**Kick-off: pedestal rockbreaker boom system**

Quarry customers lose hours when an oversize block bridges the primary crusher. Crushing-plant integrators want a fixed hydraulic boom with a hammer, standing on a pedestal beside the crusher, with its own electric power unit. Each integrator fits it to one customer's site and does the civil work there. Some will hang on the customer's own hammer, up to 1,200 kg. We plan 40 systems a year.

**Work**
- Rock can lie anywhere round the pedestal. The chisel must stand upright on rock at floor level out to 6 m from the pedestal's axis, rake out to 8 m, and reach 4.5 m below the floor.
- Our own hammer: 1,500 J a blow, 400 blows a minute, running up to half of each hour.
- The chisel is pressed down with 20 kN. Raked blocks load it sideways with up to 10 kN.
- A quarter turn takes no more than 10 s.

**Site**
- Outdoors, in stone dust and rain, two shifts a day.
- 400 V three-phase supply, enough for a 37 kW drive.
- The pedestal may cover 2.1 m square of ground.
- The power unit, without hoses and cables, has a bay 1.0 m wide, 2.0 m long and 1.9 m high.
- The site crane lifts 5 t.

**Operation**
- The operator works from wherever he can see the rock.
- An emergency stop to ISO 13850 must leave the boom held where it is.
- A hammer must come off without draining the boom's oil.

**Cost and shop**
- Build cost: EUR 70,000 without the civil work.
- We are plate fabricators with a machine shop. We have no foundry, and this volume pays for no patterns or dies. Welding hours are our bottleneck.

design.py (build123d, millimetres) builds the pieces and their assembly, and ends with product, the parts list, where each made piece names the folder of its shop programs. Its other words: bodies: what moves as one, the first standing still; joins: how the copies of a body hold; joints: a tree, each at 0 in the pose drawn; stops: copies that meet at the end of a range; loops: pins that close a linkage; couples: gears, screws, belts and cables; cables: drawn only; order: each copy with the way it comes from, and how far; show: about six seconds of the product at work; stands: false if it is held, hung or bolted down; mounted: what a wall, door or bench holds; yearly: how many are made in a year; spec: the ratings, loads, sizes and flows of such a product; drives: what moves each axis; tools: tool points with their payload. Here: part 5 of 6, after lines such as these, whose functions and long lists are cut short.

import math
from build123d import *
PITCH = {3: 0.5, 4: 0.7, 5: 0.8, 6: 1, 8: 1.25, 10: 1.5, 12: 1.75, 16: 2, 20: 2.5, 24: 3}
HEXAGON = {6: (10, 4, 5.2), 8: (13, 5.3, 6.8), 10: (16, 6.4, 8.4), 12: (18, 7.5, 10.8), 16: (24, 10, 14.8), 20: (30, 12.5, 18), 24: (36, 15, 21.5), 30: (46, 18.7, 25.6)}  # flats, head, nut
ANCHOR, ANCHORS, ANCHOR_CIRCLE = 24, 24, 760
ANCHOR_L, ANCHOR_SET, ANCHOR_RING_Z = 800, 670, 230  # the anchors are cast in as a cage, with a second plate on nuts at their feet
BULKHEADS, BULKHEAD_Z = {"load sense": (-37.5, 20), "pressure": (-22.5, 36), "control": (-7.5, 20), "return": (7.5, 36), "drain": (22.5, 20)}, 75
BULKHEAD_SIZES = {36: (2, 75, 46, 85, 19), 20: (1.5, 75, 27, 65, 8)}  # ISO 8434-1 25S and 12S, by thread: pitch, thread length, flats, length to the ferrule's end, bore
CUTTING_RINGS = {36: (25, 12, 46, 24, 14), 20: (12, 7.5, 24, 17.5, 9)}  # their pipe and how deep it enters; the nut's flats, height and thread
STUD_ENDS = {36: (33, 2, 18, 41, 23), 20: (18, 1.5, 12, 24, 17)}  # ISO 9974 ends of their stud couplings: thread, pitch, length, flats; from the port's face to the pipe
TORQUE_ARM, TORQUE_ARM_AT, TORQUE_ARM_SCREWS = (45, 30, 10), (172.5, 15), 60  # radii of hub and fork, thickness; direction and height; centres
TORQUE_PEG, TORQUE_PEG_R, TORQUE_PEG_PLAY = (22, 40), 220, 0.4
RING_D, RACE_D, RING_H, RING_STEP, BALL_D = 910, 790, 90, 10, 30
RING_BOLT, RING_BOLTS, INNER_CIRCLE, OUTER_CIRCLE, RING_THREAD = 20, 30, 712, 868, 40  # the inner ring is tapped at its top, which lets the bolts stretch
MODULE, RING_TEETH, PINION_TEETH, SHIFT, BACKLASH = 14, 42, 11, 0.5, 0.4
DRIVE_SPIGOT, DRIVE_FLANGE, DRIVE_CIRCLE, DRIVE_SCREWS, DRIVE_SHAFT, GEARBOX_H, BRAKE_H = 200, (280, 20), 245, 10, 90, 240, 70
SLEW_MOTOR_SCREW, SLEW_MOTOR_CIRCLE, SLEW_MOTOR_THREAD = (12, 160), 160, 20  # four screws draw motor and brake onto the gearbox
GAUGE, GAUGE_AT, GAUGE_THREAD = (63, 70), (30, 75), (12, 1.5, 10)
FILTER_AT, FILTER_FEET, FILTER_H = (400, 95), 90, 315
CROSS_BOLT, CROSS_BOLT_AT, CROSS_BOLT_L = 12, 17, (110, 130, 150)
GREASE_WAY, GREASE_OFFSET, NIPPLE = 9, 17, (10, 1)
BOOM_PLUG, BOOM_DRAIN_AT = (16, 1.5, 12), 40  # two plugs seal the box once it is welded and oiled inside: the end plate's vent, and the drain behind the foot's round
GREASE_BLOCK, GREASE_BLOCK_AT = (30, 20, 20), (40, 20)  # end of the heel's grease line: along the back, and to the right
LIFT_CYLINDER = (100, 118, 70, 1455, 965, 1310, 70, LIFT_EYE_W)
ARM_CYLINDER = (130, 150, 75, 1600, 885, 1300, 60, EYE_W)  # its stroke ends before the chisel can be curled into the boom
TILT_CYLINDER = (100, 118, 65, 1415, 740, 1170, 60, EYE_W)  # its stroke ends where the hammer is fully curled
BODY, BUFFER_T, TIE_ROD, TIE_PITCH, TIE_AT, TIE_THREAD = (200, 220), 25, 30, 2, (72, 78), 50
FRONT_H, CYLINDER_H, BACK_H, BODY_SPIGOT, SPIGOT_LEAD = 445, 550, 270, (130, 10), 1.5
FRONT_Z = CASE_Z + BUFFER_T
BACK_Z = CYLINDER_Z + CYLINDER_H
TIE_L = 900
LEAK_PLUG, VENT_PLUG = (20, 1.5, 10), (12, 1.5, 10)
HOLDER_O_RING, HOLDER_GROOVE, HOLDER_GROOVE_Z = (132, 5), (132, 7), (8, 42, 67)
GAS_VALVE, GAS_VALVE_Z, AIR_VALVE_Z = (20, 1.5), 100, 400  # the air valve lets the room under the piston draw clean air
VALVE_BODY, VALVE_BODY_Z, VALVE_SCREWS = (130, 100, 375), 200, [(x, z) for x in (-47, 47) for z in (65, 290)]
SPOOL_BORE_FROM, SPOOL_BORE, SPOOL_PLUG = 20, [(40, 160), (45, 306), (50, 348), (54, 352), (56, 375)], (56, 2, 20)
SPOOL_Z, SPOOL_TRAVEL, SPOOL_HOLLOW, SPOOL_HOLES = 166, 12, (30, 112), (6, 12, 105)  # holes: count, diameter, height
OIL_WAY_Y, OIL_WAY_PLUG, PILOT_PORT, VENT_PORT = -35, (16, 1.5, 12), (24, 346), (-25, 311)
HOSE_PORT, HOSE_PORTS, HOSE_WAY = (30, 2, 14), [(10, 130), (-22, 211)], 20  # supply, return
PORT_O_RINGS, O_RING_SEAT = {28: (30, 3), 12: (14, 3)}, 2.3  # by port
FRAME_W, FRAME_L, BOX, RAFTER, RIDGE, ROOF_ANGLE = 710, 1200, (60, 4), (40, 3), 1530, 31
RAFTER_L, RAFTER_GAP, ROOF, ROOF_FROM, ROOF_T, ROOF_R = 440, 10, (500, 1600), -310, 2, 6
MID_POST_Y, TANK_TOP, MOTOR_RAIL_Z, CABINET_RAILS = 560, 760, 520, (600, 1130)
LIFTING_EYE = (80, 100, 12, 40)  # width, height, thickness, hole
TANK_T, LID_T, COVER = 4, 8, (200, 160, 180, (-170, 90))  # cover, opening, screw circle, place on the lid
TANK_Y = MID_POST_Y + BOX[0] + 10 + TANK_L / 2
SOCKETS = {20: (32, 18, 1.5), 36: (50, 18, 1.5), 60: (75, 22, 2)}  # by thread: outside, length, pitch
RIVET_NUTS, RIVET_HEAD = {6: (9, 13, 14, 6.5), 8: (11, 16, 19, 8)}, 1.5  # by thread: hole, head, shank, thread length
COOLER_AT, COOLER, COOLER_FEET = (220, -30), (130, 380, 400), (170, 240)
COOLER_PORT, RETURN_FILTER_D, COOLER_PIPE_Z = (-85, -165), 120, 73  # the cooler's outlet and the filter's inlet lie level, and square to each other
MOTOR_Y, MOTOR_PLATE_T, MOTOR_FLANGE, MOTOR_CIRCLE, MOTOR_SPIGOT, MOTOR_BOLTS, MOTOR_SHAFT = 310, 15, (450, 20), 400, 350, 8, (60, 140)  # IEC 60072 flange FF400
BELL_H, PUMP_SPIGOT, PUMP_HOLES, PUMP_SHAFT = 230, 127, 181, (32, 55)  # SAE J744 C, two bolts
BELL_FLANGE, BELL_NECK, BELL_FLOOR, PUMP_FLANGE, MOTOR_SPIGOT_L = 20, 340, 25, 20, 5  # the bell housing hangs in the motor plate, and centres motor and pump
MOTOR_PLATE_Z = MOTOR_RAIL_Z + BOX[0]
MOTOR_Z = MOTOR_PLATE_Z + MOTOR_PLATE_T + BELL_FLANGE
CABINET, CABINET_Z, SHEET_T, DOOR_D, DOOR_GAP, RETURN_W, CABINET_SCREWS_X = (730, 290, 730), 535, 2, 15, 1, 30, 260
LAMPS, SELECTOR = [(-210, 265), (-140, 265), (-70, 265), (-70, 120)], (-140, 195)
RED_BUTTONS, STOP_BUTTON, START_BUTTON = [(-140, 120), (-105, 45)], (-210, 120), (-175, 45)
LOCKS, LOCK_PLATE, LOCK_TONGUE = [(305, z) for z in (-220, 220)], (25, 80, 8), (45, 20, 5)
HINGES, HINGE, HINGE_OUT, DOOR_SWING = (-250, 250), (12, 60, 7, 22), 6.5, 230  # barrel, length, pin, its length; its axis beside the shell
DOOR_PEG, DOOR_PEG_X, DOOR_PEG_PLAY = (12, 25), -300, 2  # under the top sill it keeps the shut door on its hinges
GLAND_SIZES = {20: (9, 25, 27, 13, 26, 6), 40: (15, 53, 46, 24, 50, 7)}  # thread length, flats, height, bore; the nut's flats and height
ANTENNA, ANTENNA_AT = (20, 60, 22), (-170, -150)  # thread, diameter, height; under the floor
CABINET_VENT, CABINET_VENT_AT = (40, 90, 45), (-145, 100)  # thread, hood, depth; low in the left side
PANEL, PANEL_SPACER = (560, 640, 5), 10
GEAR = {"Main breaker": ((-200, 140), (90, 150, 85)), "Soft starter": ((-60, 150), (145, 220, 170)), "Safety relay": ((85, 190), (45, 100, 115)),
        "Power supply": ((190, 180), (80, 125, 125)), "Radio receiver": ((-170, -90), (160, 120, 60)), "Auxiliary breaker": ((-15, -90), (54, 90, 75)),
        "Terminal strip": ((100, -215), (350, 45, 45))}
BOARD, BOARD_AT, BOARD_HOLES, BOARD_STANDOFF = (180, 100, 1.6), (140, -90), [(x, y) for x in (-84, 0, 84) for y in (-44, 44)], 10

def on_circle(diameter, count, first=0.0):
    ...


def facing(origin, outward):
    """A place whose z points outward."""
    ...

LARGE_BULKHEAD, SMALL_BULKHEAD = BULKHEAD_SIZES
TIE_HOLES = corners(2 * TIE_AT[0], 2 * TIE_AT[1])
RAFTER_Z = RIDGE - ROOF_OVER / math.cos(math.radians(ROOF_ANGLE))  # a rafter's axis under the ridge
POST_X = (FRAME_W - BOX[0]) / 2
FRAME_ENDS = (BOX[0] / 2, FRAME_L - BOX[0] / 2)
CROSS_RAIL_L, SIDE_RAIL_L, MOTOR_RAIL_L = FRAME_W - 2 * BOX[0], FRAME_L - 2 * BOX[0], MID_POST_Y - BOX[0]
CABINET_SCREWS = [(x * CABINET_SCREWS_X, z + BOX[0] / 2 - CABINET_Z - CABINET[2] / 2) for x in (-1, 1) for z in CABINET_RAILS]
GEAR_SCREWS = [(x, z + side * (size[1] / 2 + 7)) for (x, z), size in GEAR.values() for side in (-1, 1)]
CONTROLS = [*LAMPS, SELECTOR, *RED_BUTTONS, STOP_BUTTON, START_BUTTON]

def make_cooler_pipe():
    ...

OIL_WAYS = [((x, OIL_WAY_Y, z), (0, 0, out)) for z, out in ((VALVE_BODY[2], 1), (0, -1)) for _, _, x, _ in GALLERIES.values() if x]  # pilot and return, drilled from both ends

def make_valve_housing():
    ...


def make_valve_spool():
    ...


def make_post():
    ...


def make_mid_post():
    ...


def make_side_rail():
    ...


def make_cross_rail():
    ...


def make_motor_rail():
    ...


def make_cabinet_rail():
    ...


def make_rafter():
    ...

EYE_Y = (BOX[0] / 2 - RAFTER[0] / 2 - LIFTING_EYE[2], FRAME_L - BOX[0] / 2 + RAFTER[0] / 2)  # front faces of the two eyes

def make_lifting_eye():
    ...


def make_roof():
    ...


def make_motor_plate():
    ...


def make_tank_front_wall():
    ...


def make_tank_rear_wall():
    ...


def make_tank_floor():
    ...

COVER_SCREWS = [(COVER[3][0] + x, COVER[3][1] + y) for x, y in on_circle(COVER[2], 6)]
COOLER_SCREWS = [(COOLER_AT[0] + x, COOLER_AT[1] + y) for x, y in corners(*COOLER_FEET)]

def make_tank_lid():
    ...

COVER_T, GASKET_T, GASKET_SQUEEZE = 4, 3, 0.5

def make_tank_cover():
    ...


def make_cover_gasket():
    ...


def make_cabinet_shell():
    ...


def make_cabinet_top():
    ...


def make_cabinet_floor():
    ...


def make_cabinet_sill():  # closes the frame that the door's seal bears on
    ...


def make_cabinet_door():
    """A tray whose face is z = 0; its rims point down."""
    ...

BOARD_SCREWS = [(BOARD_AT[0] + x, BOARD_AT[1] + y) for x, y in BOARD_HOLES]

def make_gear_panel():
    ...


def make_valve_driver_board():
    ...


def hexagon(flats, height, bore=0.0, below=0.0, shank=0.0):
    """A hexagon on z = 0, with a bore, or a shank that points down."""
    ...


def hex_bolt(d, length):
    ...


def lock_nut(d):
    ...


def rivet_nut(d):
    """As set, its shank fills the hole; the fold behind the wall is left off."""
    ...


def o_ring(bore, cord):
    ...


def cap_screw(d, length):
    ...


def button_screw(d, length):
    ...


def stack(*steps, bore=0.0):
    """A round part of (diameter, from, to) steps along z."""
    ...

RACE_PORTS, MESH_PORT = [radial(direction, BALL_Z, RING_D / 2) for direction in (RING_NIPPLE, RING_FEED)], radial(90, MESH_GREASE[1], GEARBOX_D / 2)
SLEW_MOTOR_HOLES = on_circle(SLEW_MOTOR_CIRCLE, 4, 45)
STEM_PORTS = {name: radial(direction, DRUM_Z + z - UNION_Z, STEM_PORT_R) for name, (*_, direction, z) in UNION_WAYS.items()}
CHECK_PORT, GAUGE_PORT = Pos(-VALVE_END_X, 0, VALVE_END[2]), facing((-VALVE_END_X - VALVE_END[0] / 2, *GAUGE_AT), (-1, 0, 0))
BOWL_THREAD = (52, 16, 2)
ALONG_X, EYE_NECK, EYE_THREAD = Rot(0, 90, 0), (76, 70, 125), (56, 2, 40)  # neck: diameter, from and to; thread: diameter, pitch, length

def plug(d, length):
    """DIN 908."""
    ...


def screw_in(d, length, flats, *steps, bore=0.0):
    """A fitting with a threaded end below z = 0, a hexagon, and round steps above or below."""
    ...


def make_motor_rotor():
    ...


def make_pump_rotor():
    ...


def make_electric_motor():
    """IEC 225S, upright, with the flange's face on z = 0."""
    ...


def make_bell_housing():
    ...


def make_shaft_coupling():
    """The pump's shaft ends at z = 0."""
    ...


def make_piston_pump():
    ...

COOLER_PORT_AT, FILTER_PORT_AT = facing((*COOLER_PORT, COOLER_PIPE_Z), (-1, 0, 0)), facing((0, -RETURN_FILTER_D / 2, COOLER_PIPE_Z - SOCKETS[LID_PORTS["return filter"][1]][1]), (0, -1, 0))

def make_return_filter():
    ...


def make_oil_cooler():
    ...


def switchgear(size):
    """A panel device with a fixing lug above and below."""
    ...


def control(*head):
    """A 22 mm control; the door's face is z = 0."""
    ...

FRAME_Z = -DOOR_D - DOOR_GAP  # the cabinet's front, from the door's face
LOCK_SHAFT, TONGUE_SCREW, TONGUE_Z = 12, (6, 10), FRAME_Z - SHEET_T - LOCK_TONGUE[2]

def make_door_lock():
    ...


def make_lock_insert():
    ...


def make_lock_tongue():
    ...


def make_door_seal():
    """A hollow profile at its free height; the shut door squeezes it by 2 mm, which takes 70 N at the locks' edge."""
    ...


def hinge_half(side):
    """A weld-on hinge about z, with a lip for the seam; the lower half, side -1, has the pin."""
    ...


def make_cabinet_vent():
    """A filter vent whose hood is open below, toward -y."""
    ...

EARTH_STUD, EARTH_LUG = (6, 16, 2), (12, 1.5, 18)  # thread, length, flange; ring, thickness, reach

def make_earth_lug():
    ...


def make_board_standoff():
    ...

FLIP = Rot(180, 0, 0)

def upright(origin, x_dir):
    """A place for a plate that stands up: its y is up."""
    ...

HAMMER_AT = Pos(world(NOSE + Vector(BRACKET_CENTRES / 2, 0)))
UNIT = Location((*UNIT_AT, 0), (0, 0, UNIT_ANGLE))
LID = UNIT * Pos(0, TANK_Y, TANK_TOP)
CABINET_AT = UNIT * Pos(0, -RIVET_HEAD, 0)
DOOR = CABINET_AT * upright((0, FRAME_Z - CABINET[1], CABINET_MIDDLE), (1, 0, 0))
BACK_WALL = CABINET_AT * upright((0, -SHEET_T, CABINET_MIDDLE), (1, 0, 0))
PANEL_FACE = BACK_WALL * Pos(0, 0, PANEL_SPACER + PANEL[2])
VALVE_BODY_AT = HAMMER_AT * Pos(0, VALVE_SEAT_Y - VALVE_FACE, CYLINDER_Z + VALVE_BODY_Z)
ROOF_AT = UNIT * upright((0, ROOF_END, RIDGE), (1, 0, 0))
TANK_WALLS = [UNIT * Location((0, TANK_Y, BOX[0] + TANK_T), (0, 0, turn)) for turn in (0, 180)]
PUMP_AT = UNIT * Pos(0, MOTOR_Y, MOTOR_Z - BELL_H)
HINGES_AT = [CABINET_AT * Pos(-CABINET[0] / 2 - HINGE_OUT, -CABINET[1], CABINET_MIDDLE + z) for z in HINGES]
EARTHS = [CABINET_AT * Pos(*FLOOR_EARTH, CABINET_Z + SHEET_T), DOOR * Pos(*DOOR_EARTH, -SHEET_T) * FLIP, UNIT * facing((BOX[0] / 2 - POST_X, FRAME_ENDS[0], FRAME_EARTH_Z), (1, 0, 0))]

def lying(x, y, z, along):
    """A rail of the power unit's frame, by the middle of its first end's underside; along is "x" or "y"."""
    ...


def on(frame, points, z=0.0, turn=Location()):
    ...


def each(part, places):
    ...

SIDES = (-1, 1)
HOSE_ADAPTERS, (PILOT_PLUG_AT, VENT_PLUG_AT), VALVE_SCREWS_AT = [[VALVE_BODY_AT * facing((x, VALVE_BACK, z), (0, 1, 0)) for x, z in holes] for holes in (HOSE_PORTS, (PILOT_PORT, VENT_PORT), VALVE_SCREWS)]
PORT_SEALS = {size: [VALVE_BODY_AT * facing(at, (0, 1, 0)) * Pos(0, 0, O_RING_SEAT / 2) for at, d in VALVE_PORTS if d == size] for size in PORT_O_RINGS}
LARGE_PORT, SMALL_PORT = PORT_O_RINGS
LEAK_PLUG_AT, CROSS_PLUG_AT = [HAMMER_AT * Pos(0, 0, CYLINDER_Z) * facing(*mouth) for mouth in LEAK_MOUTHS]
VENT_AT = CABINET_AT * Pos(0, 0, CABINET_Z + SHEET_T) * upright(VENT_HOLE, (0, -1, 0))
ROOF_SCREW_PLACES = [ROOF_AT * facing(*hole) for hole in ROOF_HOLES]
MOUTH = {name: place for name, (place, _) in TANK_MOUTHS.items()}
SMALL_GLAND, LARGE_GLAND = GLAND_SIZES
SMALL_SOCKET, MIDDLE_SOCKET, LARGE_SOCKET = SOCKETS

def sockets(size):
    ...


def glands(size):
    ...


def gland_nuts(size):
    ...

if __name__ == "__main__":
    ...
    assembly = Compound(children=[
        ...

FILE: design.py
        HAMMER_AT * facing((0, BODY[1] / 2, BACK_Z + GAS_VALVE_Z), (0, 1, 0)) * screw_in(GAS_VALVE[0], 14, 27, (16, 12, 26)),  # Charging valve-1
        HAMMER_AT * facing((0, BODY[1] / 2, FRONT_Z + AIR_VALVE_Z), (0, 1, 0)) * screw_in(GAS_VALVE[0], 14, 27, (22, 12, 20)),  # Air check valve-1
        VALVE_BODY_AT * make_valve_housing(),  # Valve housing-1
        VALVE_BODY_AT * Pos(0, 0, SPOOL_Z) * make_valve_spool(),  # Valve spool-1
        VALVE_BODY_AT * Pos(0, 0, VALVE_BODY[2]) * plug(SPOOL_PLUG[0], SPOOL_PLUG[2]),  # Spool plug-1
        *each(plug(OIL_WAY_PLUG[0], OIL_WAY_PLUG[2]), [*[VALVE_BODY_AT * facing(*mouth) for mouth in OIL_WAYS], PILOT_PLUG_AT]),  # Oil way plug
        *each(plug(VENT_PLUG[0], VENT_PLUG[2]), [VENT_PLUG_AT, CROSS_PLUG_AT]),  # Vent plug
        *each(o_ring(*PORT_O_RINGS[LARGE_PORT]), PORT_SEALS[LARGE_PORT]),  # Large port O-ring
        *each(o_ring(*PORT_O_RINGS[SMALL_PORT]), PORT_SEALS[SMALL_PORT]),  # Small port O-ring
        *each(screw_in(HOSE_PORT[0], HOSE_PORT[2], 36, (30, 12, 45), bore=18), HOSE_ADAPTERS),  # Hose adapter
        *each(cap_screw(12, 120), VALVE_SCREWS_AT),  # Valve screw
        *each(make_post(), [UNIT * Location((side * POST_X, y, 0), (0, 0, 90 - 90 * side)) for y in FRAME_ENDS for side in SIDES]),  # Post
        *each(make_mid_post(), [UNIT * Pos(side * POST_X, MID_POST_Y + BOX[0] / 2, BOX[0]) for side in SIDES]),  # Mid post
        *each(make_side_rail(), [lying(side * POST_X, BOX[0], 0, "y") for side in SIDES]),  # Side rail
        *each(make_cross_rail(), [lying(-CROSS_RAIL_L / 2, y, 0, "x") for y in FRAME_ENDS]),  # Cross rail
        *each(make_motor_rail(), [lying(side * POST_X, BOX[0], MOTOR_RAIL_Z, "y") for side in SIDES]),  # Motor rail
        *each(make_cabinet_rail(), [lying(-CROSS_RAIL_L / 2, FRAME_ENDS[0], z, "x") for z in CABINET_RAILS]),  # Cabinet rail
        *each(make_rafter(), [UNIT * Location((0, y, RAFTER_Z), (0, 0, 90 - 90 * side)) * Rot(0, 90 + ROOF_ANGLE, 0) * Rot(0, 0, 180) * Pos(0, 0, RAFTER_GAP) for y in FRAME_ENDS for side in SIDES]),  # Rafter
        *each(make_lifting_eye(), [UNIT * upright((0, y + LIFTING_EYE[2], RIDGE), (1, 0, 0)) for y in EYE_Y]),  # Lifting eye
        ROOF_AT * make_roof(),  # Roof-1
        *each(rivet_nut(6), [place * Pos(0, 0, -ROOF_T - RIVET_HEAD) for place in ROOF_SCREW_PLACES]),  # Roof rivet nut
        *each(button_screw(6, 20), ROOF_SCREW_PLACES),  # Roof screw
        UNIT * Pos(0, MOTOR_Y, MOTOR_PLATE_Z) * make_motor_plate(),  # Motor plate-1
        UNIT * Pos(0, MOTOR_Y, MOTOR_Z) * make_electric_motor(),  # Electric motor-1
        UNIT * Pos(0, MOTOR_Y, MOTOR_Z) * make_motor_rotor(),  # Motor rotor-1
        UNIT * Pos(0, MOTOR_Y, MOTOR_Z) * make_bell_housing(),  # Bell housing-1
        PUMP_AT * Pos(0, 0, PUMP_SHAFT[1]) * make_shaft_coupling(),  # Shaft coupling-1
        PUMP_AT * make_piston_pump(),  # Piston pump-1
        PUMP_AT * make_pump_rotor(),  # Pump rotor-1
        *each(hex_bolt(16, 80), on(UNIT * Pos(0, MOTOR_Y), on_circle(MOTOR_CIRCLE, MOTOR_BOLTS, 22.5), MOTOR_Z + MOTOR_FLANGE[1])),  # Motor bolt
        *each(lock_nut(16), on(UNIT * Pos(0, MOTOR_Y), on_circle(MOTOR_CIRCLE, MOTOR_BOLTS, 22.5), MOTOR_PLATE_Z, FLIP)),  # Motor nut
        *each(hex_bolt(16, 40), on(PUMP_AT, on_circle(PUMP_HOLES, 2), -PUMP_FLANGE, FLIP)),  # Pump bolt
        UNIT * Pos(0, TANK_Y, BOX[0]) * make_tank_floor(),  # Tank floor-1
        TANK_WALLS[0] * make_tank_front_wall(),  # Tank front wall-1
        TANK_WALLS[1] * make_tank_rear_wall(),  # Tank rear wall-1
        LID * Pos(0, 0, -LID_T) * make_tank_lid(),  # Tank lid-1
        LID * Pos(*COVER[3], -GASKET_SQUEEZE / 2) * make_cover_gasket(),  # Cover gasket-1
        LID * Pos(*COVER[3], GASKET_T - GASKET_SQUEEZE) * make_tank_cover(),  # Tank cover-1
        *each(button_screw(6, 16), on(LID, COVER_SCREWS, GASKET_T - GASKET_SQUEEZE + COVER_T)),  # Cover screw
        *sockets(SMALL_SOCKET),  # Small socket
        *sockets(MIDDLE_SOCKET),  # Middle socket
        *sockets(LARGE_SOCKET),  # Large socket
        MOUTH["suction"] * screw_in(LARGE_SOCKET, 18, 70, (52, 12, 50), (56, -220, -18), bore=45),  # Suction strainer-1
        MOUTH["sight glass"] * screw_in(SMALL_SOCKET, 14, 27, (22, 12, 14)),  # Sight glass-1
        MOUTH["drain plug"] * plug(SMALL_SOCKET, 14),  # Drain plug-1
        *each(screw_in(SMALL_SOCKET, 14, 27, (16, 12, 40), bore=10), [MOUTH["pump drain"], MOUTH["boom drain"]]),  # Drain adapter
        MOUTH["pressure filter"] * screw_in(MIDDLE_SOCKET, 16, 50, (110, 12, 90), (85, 90, 330), (100, 330, 365), (24, 365, 395)),  # Pressure filter-1
        MOUTH["return filter"] * make_return_filter(),  # Return filter-1
        MOUTH["breather"] * screw_in(MIDDLE_SOCKET, 16, 46, (70, 12, 80)),  # Breather-1
        MOUTH["level switch"] * screw_in(SMALL_SOCKET, 14, 27, (40, 12, 60), (14, -350, -14)),  # Level switch-1
        LID * Pos(COOLER_AT) * make_oil_cooler(),  # Oil cooler-1
        LID * Pos(0, 0, COOLER_PIPE_Z) * make_cooler_pipe(),  # Cooler pipe-1
        *each(hex_bolt(8, 16), on(LID, COOLER_SCREWS, 5)),  # Cooler bolt
        *each(rivet_nut(8), on(BACK_WALL, CABINET_SCREWS, -SHEET_T - RIVET_HEAD)),  # Cabinet rivet nut
        *each(hex_bolt(8, 40), on(PANEL_FACE, CABINET_SCREWS)),  # Cabinet bolt
        CABINET_AT * Pos(0, 0, CABINET_Z + SHEET_T) * make_cabinet_shell(),  # Cabinet shell-1
        CABINET_AT * Pos(0, 0, CABINET_Z) * make_cabinet_floor(),  # Cabinet floor-1
        CABINET_AT * Pos(0, 0, CABINET_Z + CABINET[2] - SHEET_T) * make_cabinet_top(),  # Cabinet top-1
        *each(make_cabinet_sill(), on(DOOR, [(0, side * (CABINET[2] - RETURN_W - SHEET_T) / 2) for side in SIDES], FRAME_Z - SHEET_T)),  # Cabinet sill
        DOOR * make_cabinet_door(),  # Cabinet door-1
        DOOR * make_door_seal(),  # Door seal-1
        DOOR * Pos(DOOR_PEG_X, CABINET[2] / 2 - RETURN_W - DOOR_PEG_PLAY - DOOR_PEG[0] / 2, -SHEET_T) * stack((DOOR_PEG[0], -DOOR_PEG[1], 0)),  # Door peg-1
        *each(make_door_lock(), on(DOOR, LOCKS)),  # Door lock
        *each(make_lock_insert(), on(DOOR, LOCKS)),  # Lock insert
        *each(make_lock_tongue(), on(DOOR, LOCKS)),  # Lock tongue
        *each(button_screw(*TONGUE_SCREW), on(DOOR, LOCKS, TONGUE_Z, FLIP)),  # Tongue screw
        *each(hinge_half(-1), HINGES_AT),  # Hinge lower half
        *each(hinge_half(1), HINGES_AT),  # Hinge upper half
        *each(stack((EARTH_LUG[0], 0, EARTH_STUD[2]), (EARTH_STUD[0], EARTH_STUD[2], EARTH_STUD[1])), EARTHS),  # Earth stud
        *each(make_earth_lug(), [place * Pos(0, 0, EARTH_STUD[2]) for place in EARTHS]),  # Earth lug
        *each(lock_nut(EARTH_STUD[0]), [place * Pos(0, 0, EARTH_STUD[2] + EARTH_LUG[1]) for place in EARTHS]),  # Earth nut
        *each(control((29, 0, 6), (24, 6, 14)), on(DOOR, LAMPS)),  # Signal lamp
        DOOR * Pos(SELECTOR) * control((46, 0, 6), (26, 6, 28)),  # Selector switch-1
        *each(control((30, 0, 8), (24, 8, 13)), on(DOOR, RED_BUTTONS)),  # Red button
        DOOR * Pos(STOP_BUTTON) * control((29, 0, 20), (40, 20, 39)),  # Emergency stop-1
        DOOR * Pos(START_BUTTON) * control((30, 0, 8), (24, 8, 13)),  # Start button-1
        *each(stack((29, 0, 6), bore=22), on(DOOR, CONTROLS + LOCKS, -SHEET_T, FLIP)),  # Control nut
        *glands(SMALL_GLAND),  # Small cable gland
        *glands(LARGE_GLAND),  # Large cable gland
        CABINET_AT * Pos(*ANTENNA_AT, CABINET_Z) * FLIP * stack((ANTENNA[0], -10, 0), (ANTENNA[1], 0, ANTENNA[2])),  # Antenna-1
        *gland_nuts(SMALL_GLAND),  # Small gland nut
        *gland_nuts(LARGE_GLAND),  # Large gland nut
        VENT_AT * make_cabinet_vent(),  # Cabinet vent-1
        VENT_AT * Pos(0, 0, -SHEET_T) * FLIP * hexagon(*GLAND_SIZES[LARGE_GLAND][4:], LARGE_GLAND),  # Large gland nut-3
        *each(stack((18, 0, PANEL_SPACER), bore=8.4), on(BACK_WALL, CABINET_SCREWS)),  # Panel spacer
        PANEL_FACE * Pos(0, 0, -PANEL[2]) * make_gear_panel(),  # Gear panel-1
        PANEL_FACE * Pos(GEAR["Main breaker"][0]) * switchgear(GEAR["Main breaker"][1]),  # Main breaker-1
        PANEL_FACE * Pos(GEAR["Soft starter"][0]) * switchgear(GEAR["Soft starter"][1]),  # Soft starter-1
        PANEL_FACE * Pos(GEAR["Safety relay"][0]) * switchgear(GEAR["Safety relay"][1]),  # Safety relay-1
        PANEL_FACE * Pos(GEAR["Power supply"][0]) * switchgear(GEAR["Power supply"][1]),  # Power supply-1

        PANEL_FACE * Pos(GEAR["Radio receiver"][0]) * switchgear(GEAR["Radio receiver"][1]),  # Radio receiver-1
        PANEL_FACE * Pos(GEAR["Auxiliary breaker"][0]) * switchgear(GEAR["Auxiliary breaker"][1]),  # Auxiliary breaker-1
        PANEL_FACE * Pos(GEAR["Terminal strip"][0]) * switchgear(GEAR["Terminal strip"][1]),  # Terminal strip-1
        *each(cap_screw(5, 10), on(PANEL_FACE, GEAR_SCREWS, 4)),  # Gear screw
        *each(make_board_standoff(), on(PANEL_FACE, BOARD_SCREWS)),  # Board standoff
        PANEL_FACE * Pos(*BOARD_AT, BOARD_STANDOFF) * make_valve_driver_board(),  # Valve driver board-1
        *each(cap_screw(3, 6), on(PANEL_FACE, BOARD_SCREWS, BOARD_STANDOFF + BOARD[2])),  # Board screw
    ])


# ================================================================ product
S355, S235, DC01, ALLOY, CASE_STEEL = "structural steel S355", "mild steel S235", "steel DC01", "alloy steel 42CrMo4", "case-hardening steel 16MnCr5"
RED, GREY, BLACK, LIGHT_GREY = "#dc1f2a paint", "#a6abb3 paint", "#17181b paint", "#d3d6d8 paint"
MADE = [
    (S355, GREY, "Foundation plate, Base flange, Drum, Drum cover, Top flange, Torque arm, Deck, Cheek, Lift lug, Turret gusset, Cross plate, Valve shelf, Ear skirt"),
    (S355, RED, "Small boss, Large boss, Boom side, Boom top, Boom bottom, Boom foot baffle, Boom lower baffle, Boom lug baffle, Boom upper baffle, Boom end plate, Fork plate, Lift pad, Boom lug, "
                "Foot tube, Lift tube, Pipe bracket, Arm side, Arm back, Arm belly, Arm heel baffle, Arm lug baffle, Arm upper baffle, Arm lower baffle, Nose plate, Heel lug, Tilt lug, Elbow tube, Arm tube, Pipe block, "
                "Rocker, Link bar, Link web, Link tube, Link boss, Case flange, Case back, Case foot, Wear shoe, Case gusset, Long case gusset, "
                "Boom name plate, Case name plate, Pipe saddle, Link rib, Lifting eye, Motor plate"),
    (S355, BLACK, "Lift collar, Bracket plate, Bracket ear, Bracket rib, Bracket gusset"),
    (S235, BLACK, "Boom hammer pipe, Boom tilt pipe, Boom arm pipe, Arm pipe, Drum main pipe, Drum pilot pipe, Cooler pipe"),
    (S235, RED, "Right case shell, Left case shell, Post, Mid post, Side rail, Cross rail, Motor rail, Cabinet rail, Rafter, Tank floor, Tank front wall, Tank rear wall, Tank lid, Tank cover"),
    (DC01, "#a68f7e paint", "Roof"),
    (DC01, LIGHT_GREY, "Cabinet shell, Cabinet floor, Cabinet top, Cabinet sill, Cabinet door"),
    (S235, "zinc steel", "Gear panel"),
    ("phosphor bronze", "bronze", "Small bush, Large bush"),
    (ALLOY, "steel", "Cylinder pin, Arm pin, Link pin, Foot pin, Elbow pin, Lift pin, Front head, Hammer cylinder, Back head, Seal holder, Tie rod, Lower tool bush, Upper tool bush, "
                     "Chisel, Tool retainer, Valve housing"),
    (CASE_STEEL, "steel", "Hammer piston, Valve spool"),
    ("rubber NBR", "black rubber", "Base buffer, Top buffer, Cover gasket"),
    ("galvanised steel DX51D", "zinc steel", "Pad shim"),
    ("acetal (POM)", "white plastic", "Side wear pad, End wear pad"),
    ("FR4", "green plastic", "Valve driver board")]
STANDARD = {"Anchor rod": f"ROD M{ANCHOR}x{ANCHOR_L}", "Anchor nut": f"ISO4032 M{ANCHOR}", "Inner ring bolt": "ISO4017 M20x120", "Outer ring bolt": "ISO4017 M20x120", "Drive screw": "ISO4762 M16x50",
            "Ring washer": "ISO7089 M20", "Torque arm bolt": "ISO4017 M10x25", "Slew motor screw": "ISO4762 M{}x{}".format(*SLEW_MOTOR_SCREW),
            "Drum cover screw": "ISO7380 M8x20", "Turret bolt": "ISO4017 M10x35", **{name: f"ISO4017 M{CROSS_BOLT}x{length}" for name, length in zip(("Short cross bolt", "Cross bolt", "Long cross bolt"), CROSS_BOLT_L)},
            "Cross bolt nut": "ISO7040 M12", "Clamp screw": "ISO4762 M8x70", "Flange bolt": "ISO4017 M20x80", "Flange nut": "ISO7040 M20", "Side pad screw": "ISO10642 M8x25",
            "End pad screw": "ISO10642 M8x50", "Valve screw": "ISO4762 M12x120", "Cover screw": "ISO7380 M6x16", "Roof screw": "ISO7380 M6x20", "Motor bolt": "ISO4017 M16x80", "Motor nut": "ISO7040 M16",
            "Pump bolt": "ISO4017 M16x40", "Cooler bolt": "ISO4017 M8x16", "Cabinet bolt": "ISO4017 M8x40", "Earth nut": "ISO7040 M6",
            "Tongue screw": "ISO7380 M6x10", "Gear screw": "ISO4762 M5x10", "Board screw": "ISO4762 M3x6",
            **{name: f"ORING {bore}x{cord}" for name, (bore, cord) in (("Holder O-ring", HOLDER_O_RING), ("Large port O-ring", PORT_O_RINGS[LARGE_PORT]), ("Small port O-ring", PORT_O_RINGS[SMALL_PORT]))}}
# Bolts of M12 and over are of class 10.9. Screws and unions in the tapped holes of the drum, turret, boom and hammer are set with thread locker, those in the tank's lid with
# thread sealant; the tie rods' nuts are drawn to 1,200 N m, with thread locker.


def thread(male, d, start, end, points=((0, 0),), pitch=None):
    return [{"male": male, "d": d, "pitch": pitch or PITCH[d], "from": [x, y, start], "to": [x, y, end]} for x, y in points]


def unit(name, finish, kilograms, material="steel", threads=None):
    return {"bought": name, "finish": finish, "material": material, "grams": round(1000 * kilograms), **({"threads": threads} if threads else {})}


def stub(d, length, pitch=1.5):
    return thread(True, d, 0, -length, pitch=pitch)


def ports(places, d, pitch, length):
    """Tapped holes that run in from these places."""
    return [{"male": False, "d": d, "pitch": pitch, "from": list(place.position), "to": list((place * Pos(0, 0, -length)).position)} for place in places]


def stud_ports(size, *places):
    d, pitch, length, *_ = STUD_ENDS[size]
    return ports(places, d, pitch, length + pitch)


def stud_end(size):
    d, pitch, length, *_ = STUD_ENDS[size]
    return stub(d, length, pitch)


def cylinder_title(sizes):
    return f"hydraulic cylinder {sizes[0]}/{sizes[2]} x {sizes[4]}, 250 bar, with bushed eyes and counterbalance valve"


def cylinder_pieces(name, sizes, barrel, rod):
    title = cylinder_title(sizes)
    seat = {"d": EYE_THREAD[0], "pitch": EYE_THREAD[1], "from": [-EYE_NECK[2], 0, 0], "to": [EYE_THREAD[2] - EYE_NECK[2], 0, 0]}
    return {f"{name} cylinder barrel": unit(title, BLACK, barrel), f"{name} cylinder rod": unit(title, "chrome", rod, threads=[{**seat, "male": True}]),
            f"{name} cylinder eye": unit(title, BLACK, 6, threads=[{**seat, "male": False}])}


SLEWING_BEARING = f"four-point slewing bearing {RACE_D}, sealed, induction-hardened internal teeth m{MODULE} z{RING_TEETH}"
SLEW_DRIVE = ("slew drive: axial-piston motor 80 cm3 with counterbalance valves and cross-port reliefs 215 bar, wet parking brake that slips at 280 N m, "
              f"planetary gearbox 52:1 for 18 kN m at a stand, case-hardened pinion m{MODULE} z{PINION_TEETH}")
ROTARY_UNION = "rotary union, 2 ways DN19 and 2 ways DN8, 250 bar, with swivel elbows and slip ring 12 x 5 A"
MOTOR, PUMP = "three-phase motor IEC 225S B5, 400 V 37 kW, 1475 rpm", "swash-plate pump 71 cm3, load sense, 100 L/min at 190 bar, SAE C"
CONTROL_THREAD = stub(22, 16, 1)
DOOR_LOCK, DOOR_HINGE = f"quarter-turn cabinet lock M22 with plate, ramped tongue {LOCK_TONGUE[0]}", f"lift-off hinge with weld lips, barrel {HINGE[0]}, {HINGE[1]} long"
BOUGHT = {
    # The builder casts the plinth round the anchor cage, onto 12 starter bars of 20 mm in the crusher's foundation. These are to take 360 kN m: 1.5 times the 238 kN m that the
    # lift cylinders give at their relief and longest lever. A bought block here
    "Plinth": unit("reinforced concrete plinth C30/37, cast on site", "#a39d94 paint", 7500, "concrete"),
    "Slewing bearing inner ring": unit(SLEWING_BEARING, "blackened steel", 135, threads=thread(False, RING_BOLT, RING_H - RING_THREAD, RING_H, on_circle(INNER_CIRCLE, RING_BOLTS))),
    "Slewing bearing outer ring": unit(SLEWING_BEARING, GREY, 98, threads=ports(RACE_PORTS, *NIPPLE, 9)),
    "Slew gearbox": unit(SLEW_DRIVE, BLACK, 64, threads=ports([MESH_PORT], *NIPPLE, 9) + thread(False, SLEW_MOTOR_SCREW[0], GEARBOX_H, GEARBOX_H - SLEW_MOTOR_THREAD, SLEW_MOTOR_HOLES)),
    "Slew pinion": unit(SLEW_DRIVE, "steel", 24), "Slew brake": unit(SLEW_DRIVE, BLACK, 14), "Slew motor": unit(SLEW_DRIVE, BLACK, 25),
    "Rotary union housing": unit(ROTARY_UNION, BLACK, 14),
    "Rotary union stem": unit(ROTARY_UNION, "steel", 22, threads=[*[entry for name, place in STEM_PORTS.items() for entry in stud_ports(BULKHEADS[name][1], place)],
                                                                  *thread(False, 10, 0, 18, on_circle(TORQUE_ARM_SCREWS, 2, TORQUE_ARM_AT[0]))]),
    "Torque peg": unit(f"weld pin ISO 13918 {TORQUE_PEG[0]} x {TORQUE_PEG[1]}", GREY, 0.12, S235),
    **{name: unit(f"stud coupling ISO 8434-1 {CUTTING_RINGS[d][0]}S, M{STUD_ENDS[d][0]}x{STUD_ENDS[d][1]}, with seal and cutting ring", "zinc steel", kilograms, threads=stud_end(d)) for name, d, kilograms in (
        ("Large stud coupling", LARGE_BULKHEAD, 0.45), ("Small stud coupling", SMALL_BULKHEAD, 0.11))},
    **{name: unit(f"union nut ISO 8434-1 {CUTTING_RINGS[d][0]}S with cutting ring", "zinc steel", kilograms, threads=thread(False, d, CUTTING_RINGS[d][4], 0, pitch=BULKHEAD_SIZES[d][0])) for name, d, kilograms in (
        ("Large pipe nut", LARGE_BULKHEAD, 0.2), ("Small pipe nut", SMALL_BULKHEAD, 0.04))},
    **{name: unit(f"bulkhead union ISO 8434-1 {size} with hose end", "zinc steel", kilograms, threads=stub(d, BULKHEAD_SIZES[d][1], BULKHEAD_SIZES[d][0])) for name, size, d, kilograms in (
        ("Large bulkhead union", "25S", LARGE_BULKHEAD, 1.1), ("Small bulkhead union", "12S", SMALL_BULKHEAD, 0.33))},
    "Drum cable gland": unit("cable gland M20 x 1.5, cable 7 to 13 mm, nickel-plated brass, IP68", "zinc steel", 0.06, "brass", stub(SMALL_GLAND, GLAND_SIZES[SMALL_GLAND][0])),
    "Lift manifold": unit("twin manifold block DN12, 250 bar, two inlets and four outlets", BLACK, 5),
    "Valve bank": unit("proportional load-sense valve bank, 4 double-acting sections and 1 one-way hammer section, free return port, 120 L/min, main and port reliefs, 9 solenoids 24 V 0.9 A, hand levers",
                       BLACK, 38, threads=stud_ports(LARGE_BULKHEAD, CHECK_PORT) + ports([GAUGE_PORT], *GAUGE_THREAD[:2], GAUGE_THREAD[2] + 2)),
    "Return check valve": unit("check valve DN19, 160 L/min, 315 bar, opens at 0.5 bar toward its stud end M33x2", "zinc steel", 0.8, threads=stud_end(LARGE_BULKHEAD)),
    "Pressure gauge": unit("pressure gauge 63, 315 bar, glycerine-filled, in a rubber boot, M12x1.5", "yellow plastic", 0.25, "brass", stub(GAUGE_THREAD[0], GAUGE_THREAD[2], GAUGE_THREAD[1])),
    "Rating plate": unit("self-adhesive rating plate 45 x 60, black anodised", BLACK, 0.007, "aluminium"),
    "Line filter": unit("line filter 160 L/min, 250 bar", BLACK, 8, threads=thread(False, BOWL_THREAD[0], FILTER_H, FILTER_H - BOWL_THREAD[1] - 4, pitch=BOWL_THREAD[2])),
    "Line filter bowl": unit("filter bowl M52x2 with element", RED, 2, threads=stub(*BOWL_THREAD)),
    "Grease pump": unit("hand grease pump with 1 L reservoir and two metered outlets, for the ball race and the slew gear", BLACK, 2.5, "aluminium"),
    "Small dust seal": unit("pin dust seal 60 x 68 x 3, NBR", "black rubber", 0.004, "rubber NBR"), "Large dust seal": unit("pin dust seal 70 x 78 x 3, NBR", "black rubber", 0.005, "rubber NBR"),
    "Link dust seal": unit("pin dust seal 60 x 72 x 5, NBR", "black rubber", 0.008, "rubber NBR"),
    "Grease nipple": unit("grease nipple DIN 71412 A M10x1", "zinc steel", 0.007, threads=stub(NIPPLE[0], 5.5, NIPPLE[1])),
    "Nipple cap": unit("dust cap for grease nipple DIN 71412, NBR", "yellow plastic", 0.001, "rubber NBR"),
    "Grease elbow": unit("grease line elbow M10x1, for tube 6", "zinc steel", 0.025, threads=stub(NIPPLE[0], 7, NIPPLE[1])),
    "Saddle clamp half": unit("half of a twin pipe clamp DIN 3015, 16 and 16", "black plastic", 0.07, "PP"),
    "Grease block": unit("weld-on grease line block M10x1", RED, 0.08, threads=thread(False, NIPPLE[0], GREASE_BLOCK[2], GREASE_BLOCK[2] - 10, pitch=NIPPLE[1])),
    "Shelf edge guard": unit("self-adhesive edge strip 15 x 3, NBR", "black rubber", 0.025, "rubber NBR"),
    "Cable grommet": unit("push-in grommet with flange and bead, hole 20, cable 12, wall 15, NBR", "black rubber", 0.006, "rubber NBR"),
    "Twin clamp half": unit("half of a twin pipe clamp DIN 3015, 16 and 25", "black plastic", 0.07, "PP"), "Clamp half": unit("half of a pipe clamp DIN 3015, 25", "white plastic", 0.04, "PP"),
    "Large pipe coupling": unit("cutting-ring union ISO 8434-1 25S with hose end", "zinc steel", 0.6), "Small pipe coupling": unit("cutting-ring union ISO 8434-1 16S with hose end", "zinc steel", 0.3),
    "Stop valve": unit("ball stop valve DN19, 315 bar, cutting-ring end 25S", "zinc steel", 1.3),
    **cylinder_pieces("Lift", LIFT_CYLINDER, 52, 41), **cylinder_pieces("Arm", ARM_CYLINDER, 70, 55), **cylinder_pieces("Tilt", TILT_CYLINDER, 47, 35),
    "Lift valve": unit(cylinder_title(LIFT_CYLINDER), BLACK, 3),
    "Lower piston seal": unit("rod seal 100 x 120 x 12, polyurethane", "blue plastic", 0.045, "TPU"), "Upper piston seal": unit("gas seal 98 x 113 x 10, polyurethane", "blue plastic", 0.03, "TPU"),
    "Piston wiper": unit("dust wiper 100 x 112 x 7, polyurethane", "blue plastic", 0.018, "TPU"), "Piston buffer seal": unit("buffer ring 100 x 115 x 6, polyurethane", "blue plastic", 0.02, "TPU"),
    "Leak way plug": unit("taper screw plug DIN 906 M20x1.5", "zinc steel", 0.02, threads=stub(LEAK_PLUG[0], LEAK_PLUG[2], LEAK_PLUG[1])),
    "Air check valve": unit("air check valve with filter M20x1.5", "zinc steel", 0.1, threads=stub(GAS_VALVE[0], 14, GAS_VALVE[1])),
    "Tie rod nut": unit("nut ISO 8673 M30x2, class 10", "blackened steel", 0.23, threads=thread(False, TIE_ROD, 0, HEXAGON[TIE_ROD][2], pitch=TIE_PITCH)),
    "Stop pin": unit("spring pin ISO 8752 16 x 200", "blackened steel", 0.19, "spring steel"),
    "Charging valve": unit("nitrogen charging valve M20x1.5", "zinc steel", 0.11, threads=stub(GAS_VALVE[0], 14, GAS_VALVE[1])),
    **{name: unit(f"screw plug DIN 908 M{d}x{pitch} with seal", "zinc steel", kilograms, threads=stub(d, length, pitch)) for name, (d, pitch, length), kilograms in (
        ("Spool plug", SPOOL_PLUG, 0.45), ("Oil way plug", OIL_WAY_PLUG, 0.026), ("Vent plug", VENT_PLUG, 0.015), ("Boom plug", BOOM_PLUG, 0.026), ("Drain plug", (SMALL_SOCKET, 1.5, 14), 0.045))},
    "Hose adapter": unit("stud adapter M30x2 with seal, for hose DN19", "zinc steel", 0.3, threads=stub(HOSE_PORT[0], HOSE_PORT[2], HOSE_PORT[1])),
    "Electric motor": unit(MOTOR, BLACK, 205, "cast iron"), "Motor rotor": unit(MOTOR, "steel", 85),
    "Bell housing": unit("bell housing FF400 to SAE C, both spigot seats turned in one setting", "aluminium", 9, "aluminium", thread(False, 16, -BELL_H, BELL_FLOOR - BELL_H, on_circle(PUMP_HOLES, 2))),
    "Shaft coupling": unit("jaw coupling 60 / 32, keyed", "steel", 6), "Piston pump": unit(PUMP, BLACK, 28, "cast iron"), "Pump rotor": unit(PUMP, "steel", 7),
    **{name: unit(f"weld-on socket M{d}x{SOCKETS[d][2]}", RED, kilograms, threads=thread(False, d, 0, -SOCKETS[d][1], pitch=SOCKETS[d][2])) for name, d, kilograms in (
        ("Small socket", SMALL_SOCKET, 0.07), ("Middle socket", MIDDLE_SOCKET, 0.13), ("Large socket", LARGE_SOCKET, 0.27))},
    "Suction strainer": unit("suction strainer M60x2 with seal, for hose DN50", "zinc steel", 1.4, threads=stub(LARGE_SOCKET, 18, 2)),
    "Sight glass": unit("oil sight glass M20x1.5 with seal", "brass", 0.05, "brass", stub(SMALL_SOCKET, 14)),
    "Drain adapter": unit("stud adapter M20x1.5 with seal, for hose DN10", "zinc steel", 0.1, threads=stub(SMALL_SOCKET, 14)),
    "Pressure filter": unit("pressure filter 160 L/min, 250 bar, 10 micron, on a blind stud M36x1.5", RED, 11, threads=stub(MIDDLE_SOCKET, 16)),
    "Return filter": unit("tank-top return filter 200 L/min with bypass", BLACK, 4, "aluminium", stub(MIDDLE_SOCKET, 16) + stud_ports(LARGE_BULKHEAD, FILTER_PORT_AT)),
    "Breather": unit("filler breather M36x1.5", "black plastic", 0.2, "PA6", stub(MIDDLE_SOCKET, 16)),
    "Level switch": unit("oil level and temperature switch 24 V, opens at 80 C, M20x1.5", "black plastic", 0.4, "brass", stub(SMALL_SOCKET, 14)),
    "Oil cooler": unit("air-blast oil cooler 10 kW with guarded fan 400 V 250 W", BLACK, 19, "aluminium", stud_ports(LARGE_BULKHEAD, COOLER_PORT_AT)),
    **{name: unit(f"blind rivet nut M{d}, flat head, sheet {grip}, steel", "zinc steel", kilograms, threads=thread(False, d, RIVET_NUTS[d][3] - RIVET_NUTS[d][2], -RIVET_NUTS[d][2])) for name, d, grip, kilograms in (
        ("Roof rivet nut", 6, "0.5-3", 0.004), ("Cabinet rivet nut", 8, "3-5.5", 0.008))},
    "Door lock": unit(DOOR_LOCK, "white plastic", 0.025, "PA6", stub(22, -FRAME_Z, 1)),
    "Lock insert": unit(DOOR_LOCK, "zinc steel", 0.02, threads=thread(False, TONGUE_SCREW[0], TONGUE_Z, TONGUE_Z + TONGUE_SCREW[1] + 2)), "Lock tongue": unit(DOOR_LOCK, "zinc steel", 0.03),
    "Hinge lower half": unit(DOOR_HINGE, LIGHT_GREY, 0.032, S235), "Hinge upper half": unit(DOOR_HINGE, LIGHT_GREY, 0.019, S235),
    "Door seal": unit("self-adhesive hollow D profile 12 x 16, wall 1, soft NBR, 50 N a metre at 2 mm", "black rubber", 0.14, "rubber NBR"),
    "Door peg": unit(f"weld pin ISO 13918 {DOOR_PEG[0]} x {DOOR_PEG[1]}", LIGHT_GREY, 0.022, S235),
    "Earth stud": unit("flanged earthing weld stud M6 x 16", "zinc steel", 0.005, threads=thread(True, EARTH_STUD[0], EARTH_STUD[2], EARTH_STUD[1])),
    "Earth lug": unit("crimp ring terminal M6, 16 mm2", "tinned copper", 0.004, "copper"),
    "Signal lamp": unit("signal lamp 22 mm, LED 24 V", "#5d8f63 plastic", 0.03, "PC", CONTROL_THREAD), "Selector switch": unit("key selector switch 22 mm, 24 V 3 A", "black plastic", 0.08, "PA6", CONTROL_THREAD),
    "Red button": unit("push button 22 mm, 24 V 3 A, break contact", "red plastic", 0.04, "PA6", CONTROL_THREAD), "Start button": unit("push button 22 mm, 24 V 3 A, make contact", "green plastic", 0.04, "PA6", CONTROL_THREAD),
    "Emergency stop": unit("emergency stop button 22 mm, two break contacts 24 V 3 A", "red plastic", 0.07, "PA6", CONTROL_THREAD),
    "Control nut": unit("ring nut M22x1", "black plastic", 0.002, "PA6", thread(False, 22, 0, 6, pitch=1)),
    "Small cable gland": unit("cable gland M20 x 1.5, cable 7 to 13 mm, nylon, IP68", "black plastic", 0.012, "PA6", stub(SMALL_GLAND, GLAND_SIZES[SMALL_GLAND][0])),
    "Large cable gland": unit("cable gland M40 x 1.5, cable 22 to 32 mm, nylon, IP68", "black plastic", 0.07, "PA6", stub(LARGE_GLAND, GLAND_SIZES[LARGE_GLAND][0])),
    **{name: unit(f"lock nut M{d}x1.5", "black plastic", kilograms, "PA6", thread(False, d, 0, GLAND_SIZES[d][5], pitch=1.5)) for name, d, kilograms in (
        ("Small gland nut", SMALL_GLAND, 0.002), ("Large gland nut", LARGE_GLAND, 0.007))},
    "Antenna": unit("puck antenna 433 MHz, M20x1.5", "black plastic", 0.08, "PA6", stub(ANTENNA[0], 10)),
    "Cabinet vent": unit("hooded filter vent M40x1.5, IP55", "grey plastic", 0.1, "PA6", stub(CABINET_VENT[0], GLAND_SIZES[CABINET_VENT[0]][0])),
    "Auxiliary breaker": unit("three-pole circuit breaker 400 V 2 A", "grey plastic", 0.35, "PA6"),
    "Panel spacer": unit("spacer sleeve 18 x 8.4 x 10", "zinc steel", 0.016),
    "Main breaker": unit("lockable circuit breaker 400 V 100 A", "grey plastic", 1.5, "PA6"), "Soft starter": unit("soft starter with line contactor and overload relay, 400 V 37 kW 72 A", "dark grey plastic", 4.5, "PA6"),
    "Safety relay": unit("safety relay 24 V, three contacts 10 A", "yellow plastic", 0.3, "PA6"), "Power supply": unit("power supply 400 V to 24 V 10 A, fused", "aluminium", 1.2, "aluminium"),
    "Radio receiver": unit("radio remote receiver 24 V, nine PWM outputs and stop relay", "dark grey plastic", 0.8, "PA6"), "Terminal strip": unit("terminal strip 25 mm2 and 1.5 mm2 with earth bar", "grey plastic", 0.7, "PA6"),
    "Board standoff": unit("hexagon standoff M3 x 10, male and female", "brass", 0.002, "brass", stub(3, 5, PITCH[3]) + thread(False, 3, BOARD_STANDOFF, BOARD_STANDOFF - 7))}
PIECES = {**{name: {"folder": name.lower().replace(" ", "_"), "material": material, "finish": finish} for material, finish, names in MADE for name in names.split(", ")},
          **{name: {"bought": size} for name, size in STANDARD.items()}, **BOUGHT}
PIECES |= {name: {**PIECES[shape], "finish": finish} for name, shape, finish in (("Turret boss", "Small boss", GREY), ("Bracket boss", "Small boss", BLACK), ("Foot boss", "Large boss", GREY))}
PIECES["Tie rod"]["threads"] = thread(True, TIE_ROD, 0, TIE_THREAD, pitch=TIE_PITCH) + thread(True, TIE_ROD, TIE_L, TIE_L - TIE_THREAD, pitch=TIE_PITCH)
PIECES["Front head"]["threads"] = thread(False, TIE_ROD, FRONT_H, FRONT_H - TIE_THREAD - 4, TIE_HOLES, TIE_PITCH)


def copies(text):
    """Copies from a list such as "Deck, Cheek 1-2, Small boss 1 4"."""
    names = []
    for entry in text.split(", "):
        name = entry.rstrip("0123456789- ")
        for run in entry[len(name):].split() or ["1"]:
            names += [f"{name}-{n}" for n in range(int(run.split("-")[0]), int(run.split("-")[-1]) + 1)]
    return names


BODIES = {
    "base": "Plinth",
    "turret": "Slewing bearing outer ring, Outer ring bolt 1-30, Deck, Cheek 1-2, Lift lug 1-2, Turret gusset 1-2, Cross plate, Valve shelf, Shelf edge guard, Cable grommet, Ear skirt 1-2, Slew gearbox, Slew brake, Slew motor, Slew motor screw 1-4, Drive screw 1-10, "
              "Rotary union housing, Valve bank, Line filter, Line filter bowl, Grease pump, Lift manifold, Turret bolt 1-14, Turret boss 1-4, Foot boss 1-2, Cylinder pin 1-2, Foot pin, Short cross bolt 1-2, Cross bolt 1, "
              "Cross bolt nut 1-2 14, Grease nipple 1-2 14, Grease elbow 1-2, Return check valve, Pressure gauge, Rating plate",
    "pinion": "Slew pinion", "pump shaft": "Motor rotor, Shaft coupling, Pump rotor",
    "boom": "Boom side 1-2, Boom top, Boom bottom, Boom foot baffle, Boom lower baffle, Boom lug baffle, Boom upper baffle, Boom end plate, Fork plate 1-2, Lift pad 1-2, Boom lug 1-2, Foot tube, Lift tube, Pipe bracket 1-10, "
            "Boom plug 1-2, Boom name plate 1-2, Pipe saddle 1-3, Saddle clamp half 1-6, Boom arm pipe 1-2, "
            "Twin clamp half 1-20, Clamp screw 1-20 29-34, Boom hammer pipe 1-2, Boom tilt pipe 1-2, Large pipe coupling 1-4, Small pipe coupling 1-8, Small boss 1-2, Large boss 1-2, Large bush 1-2, "
            "Large dust seal 1-2, Cylinder pin 3, Elbow pin, Lift pin, Lift collar 1-2, Short cross bolt 3, Cross bolt 2-4, Long cross bolt, Cross bolt nut 3 15-18, Grease nipple 3-4",
    "arm": "Arm side 1-2, Arm back, Arm belly, Arm heel baffle, Arm lug baffle, Arm upper baffle, Arm lower baffle, Nose plate 1-2, Heel lug 1-2, Tilt lug 1-2, Elbow tube, Arm tube 1-2, Pipe block 1-4, Clamp half 1-8, Clamp screw 21-28, "
           "Arm pipe 1-2, Large pipe coupling 5-6, Stop valve 1-2, Small boss 3-6, Large bush 3-4, Large dust seal 3-4, Small bush 1-4, Small dust seal 1-4, Cylinder pin 4-5, Short cross bolt 4-5, Cross bolt nut 4-5, "
           "Grease block, Grease nipple 13",
    "rocker": "Rocker 1-2, Small boss 7-10, Arm pin 1, Link pin 1, Short cross bolt 6 8 10 12, Cross bolt nut 6 8 10 12, Grease nipple 5-6",
    "link": "Link bar 1-2, Link web, Link rib, Link tube, Link boss 1-2, Small bush 5-8, Small dust seal 5-8, Link dust seal 1-2, Grease nipple 9-11, Nipple cap 1-3",
    "hammer": "Bracket plate, Bracket ear 1-2, Bracket rib 1-2, Bracket gusset 1-4, Bracket boss 1-4, Arm pin 2, Link pin 2, Short cross bolt 7 9 11 13, Cross bolt nut 7 9 11 13, Grease nipple 7-8 12, Flange bolt 1-12, Flange nut 1-12, "
              "Case flange, Right case shell, Left case shell, Case back, Case foot, Wear shoe 1-2, Case gusset 1-4, Long case gusset 1-2, Base buffer, Top buffer 1-3, Front head, Hammer cylinder, Back head, "
              "Seal holder, Piston wiper, Lower piston seal, Piston buffer seal, Upper piston seal 1-2, Holder O-ring 1-3, Tie rod 1-4, Tie rod nut 1-4, Lower tool bush, Upper tool bush, Tool retainer 1-2, Stop pin 1-3, Side wear pad 1-4, "
              "End wear pad 1-4, Side pad screw 1-8, End pad screw 1-8, Charging valve, Valve housing, Spool plug, Oil way plug 1-5, Vent plug 1-2, Large port O-ring 1-2, Small port O-ring 1-4, "
              "Hose adapter 1-2, Valve screw 1-4, Leak way plug, Air check valve, Pad shim 1-16, Case name plate 1-2",
    "door": "Cabinet door, Door seal, Door peg, Signal lamp 1-4, Selector switch, Red button 1-2, Emergency stop, Start button, Door lock 1-2, Control nut 1-11, Hinge upper half 1-2, Earth stud 2, Earth lug 2, Earth nut 2",
    "lower lock": "Lock insert 1, Lock tongue 1, Tongue screw 1", "upper lock": "Lock insert 2, Lock tongue 2, Tongue screw 2",
    "piston": "Hammer piston", "chisel": "Chisel", "spool": "Valve spool",
    "left lift barrel": "Lift cylinder barrel 1, Lift valve 1, Nipple cap 4", "left lift rod": "Lift cylinder rod 1, Lift cylinder eye 1",
    "right lift barrel": "Lift cylinder barrel 2, Lift valve 2, Nipple cap 5", "right lift rod": "Lift cylinder rod 2, Lift cylinder eye 2",
    "arm barrel": "Arm cylinder barrel", "arm rod": "Arm cylinder rod, Arm cylinder eye", "tilt barrel": "Tilt cylinder barrel", "tilt rod": "Tilt cylinder rod, Tilt cylinder eye, Nipple cap 6"}
# Each copy on the left, with the copies that it is joined to
WELDS = {
    "Base flange": "Drum, Torque peg", "Top flange": "Drum", "Deck": "Cheek 1-2, Lift lug 1-2, Turret gusset 1-2, Ear skirt 1-2",
    "Cheek 1": "Turret gusset 1, Cross plate, Valve shelf, Turret boss 2, Foot boss 1", "Cheek 2": "Turret gusset 2, Cross plate, Valve shelf, Turret boss 4, Foot boss 2", "Lift lug 1": "Turret boss 1", "Lift lug 2": "Turret boss 3",
    **{f"Boom side {n}": f"Boom top, Boom bottom, Boom foot baffle, Boom lower baffle, Boom lug baffle, Boom upper baffle, Boom end plate, Foot tube, Lift tube, Fork plate {n}, Lift pad {n}, Large boss {n}, Boom name plate {n}" for n in (1, 2)},
    "Boom top": "Boom bottom, Boom foot baffle, Boom lower baffle, Boom lug baffle, Boom upper baffle, Boom end plate, Boom lug 1-2, Pipe saddle 1-3", "Boom bottom": "Boom end plate",
    **{f"Pipe bracket {n}": f"Boom side {2 - n % 2}" for n in range(1, 11)}, **{f"Pipe block {n}": f"Arm side {2 - n % 2}" for n in range(1, 5)},
    **{f"Arm side {n}": f"Arm back, Arm belly, Arm heel baffle, Arm lug baffle, Arm upper baffle, Arm lower baffle, Elbow tube, Arm tube 1-2, Nose plate {n}" for n in (1, 2)},
    "Arm back": "Arm belly, Arm heel baffle, Arm lug baffle, Arm upper baffle, Arm lower baffle, Heel lug 1-2, Tilt lug 1-2, Grease block",
    **{f"{name} {n}": f"{part} {n + first}" for name, part, first in (("Boom lug", "Small boss", 0), ("Heel lug", "Small boss", 2), ("Tilt lug", "Small boss", 4), ("Fork plate", "Large boss", 0)) for n in (1, 2)},
    **{f"Rocker {n}": f"Small boss {n + 6} {n + 8}" for n in (1, 2)}, **{f"Link bar {n}": f"Link web, Link rib, Link tube, Link boss {n}" for n in (1, 2)}, "Link web": "Link rib",
    **{f"Bracket ear {n}": f"Bracket plate, Bracket rib 1-2, Bracket gusset {n} {n + 2}, Bracket boss {n} {n + 2}" for n in (1, 2)}, "Bracket plate": "Bracket rib 1-2, Bracket gusset 1-4",
    **{f"Lift cylinder barrel {n}": f"Lift valve {n}" for n in (1, 2)},
    "Case flange": "Left case shell, Right case shell, Case back, Case gusset 1-4, Long case gusset 1-2", "Case foot": "Left case shell, Right case shell, Case back, Wear shoe 1-2",
    "Left case shell": "Right case shell, Case back, Wear shoe 1, Case gusset 1 3, Long case gusset 1, Case name plate 1", "Right case shell": "Case back, Wear shoe 2, Case gusset 2 4, Long case gusset 2, Case name plate 2",
    **{f"Post {n}": f"Side rail {n}, Cross rail 1, Motor rail {n}, Cabinet rail 1-2, Rafter {n}" for n in (1, 2)}, **{f"Post {n + 2}": f"Side rail {n}, Cross rail 2, Rafter {n + 2}" for n in (1, 2)},
    **{f"Mid post {n}": f"Side rail {n}, Motor rail {n}" for n in (1, 2)}, "Lifting eye 1": "Rafter 1-2", "Lifting eye 2": "Rafter 3-4", "Motor plate": "Motor rail 1-2",
    "Tank floor": "Side rail 1-2, Tank front wall, Tank rear wall", "Tank lid": "Tank front wall, Tank rear wall, Middle socket 1-3, Small socket 5",
    "Tank front wall": "Tank rear wall, Large socket, Small socket 1", "Tank rear wall": "Small socket 2-4", "Cabinet shell": "Cabinet floor, Cabinet top, Hinge lower half 1-2",
    "Cabinet floor": "Cabinet sill 1, Earth stud 1", "Cabinet top": "Cabinet sill 2", "Cabinet door": "Hinge upper half 1-2, Earth stud 2, Door peg", "Earth stud 3": "Post 1"}
PRESSES = {"Foot tube": "Large bush 1-2", "Elbow tube": "Large bush 3-4", "Arm tube 1": "Small bush 1-2", "Arm tube 2": "Small bush 3-4", "Link tube": "Small bush 7-8",
           **{f"Link boss {n}": f"Small bush {n + 4}, Link dust seal {n}" for n in (1, 2)},
           **{f"{size} bush {n}": f"{size} dust seal {n}" for size, count in (("Small", 8), ("Large", 4)) for n in range(1, count + 1)}, "Front head": "Upper tool bush, Lower tool bush, Stop pin 1-3",
           "Hammer cylinder": "Piston wiper, Lower piston seal, Piston buffer seal", "Seal holder": "Upper piston seal 1-2, Holder O-ring 1-3",
           **{name: f"Nipple cap {n}" for n, name in enumerate(("Grease nipple 9", "Grease nipple 10", "Grease nipple 11", "Lift cylinder barrel 1", "Lift cylinder barrel 2", "Tilt cylinder eye"), 1)}}
CRIMPS = {**{f"Boom hammer pipe {n}": f"Large pipe coupling {n} {n + 2}" for n in (1, 2)}, **{f"Boom tilt pipe {n}": f"Small pipe coupling {n} {n + 2}" for n in (1, 2)},
          **{f"Arm pipe {n}": f"Large pipe coupling {n + 4}, Stop valve {n}" for n in (1, 2)}, "Cabinet rail 1": "Cabinet rivet nut 1 3", "Cabinet rail 2": "Cabinet rivet nut 2 4",
          **{f"Boom arm pipe {n}": f"Small pipe coupling {n + 4} {n + 6}" for n in (1, 2)}, "Cooler pipe": "Large stud coupling 3-4",
          **{f"Drum {kind} pipe {n}": f"{size} stud coupling {n}, {size} pipe nut {n}" for kind, size in (("main", "Large"), ("pilot", "Small")) for n in (1, 2)},
          "Rafter 1": "Roof rivet nut 1 3", "Rafter 2": "Roof rivet nut 5 7", "Rafter 3": "Roof rivet nut 2 4", "Rafter 4": "Roof rivet nut 6 8"}
GLUES = {"Valve shelf": "Shelf edge guard", "Cabinet door": "Door seal", "Cheek 1": "Rating plate"}
CLAMPS = {**{f"Boom {kind} pipe {n}": "Twin clamp half " + " ".join(str(k) for k in range(n, 11, 2)) for kind in ("hammer", "tilt") for n in (1, 2)}, **{f"Arm pipe {n}": f"Clamp half {n} {n + 2}" for n in (1, 2)},
          **{f"Boom arm pipe {n}": "Saddle clamp half 1-3" for n in (1, 2)}}
JOINS = [[copies(one)[0], other, how] for how, table in (("weld", WELDS), ("press", PRESSES), ("crimp", CRIMPS), ("clamp", CLAMPS), ("glue", GLUES)) for one, others in table.items() for other in copies(others)]

LEFT, RIGHT, FRONT, REAR, ABOVE, BELOW = [-1, 0, 0], [1, 0, 0], [0, -1, 0], [0, 1, 0], [0, 0, 1], [0, 0, -1]
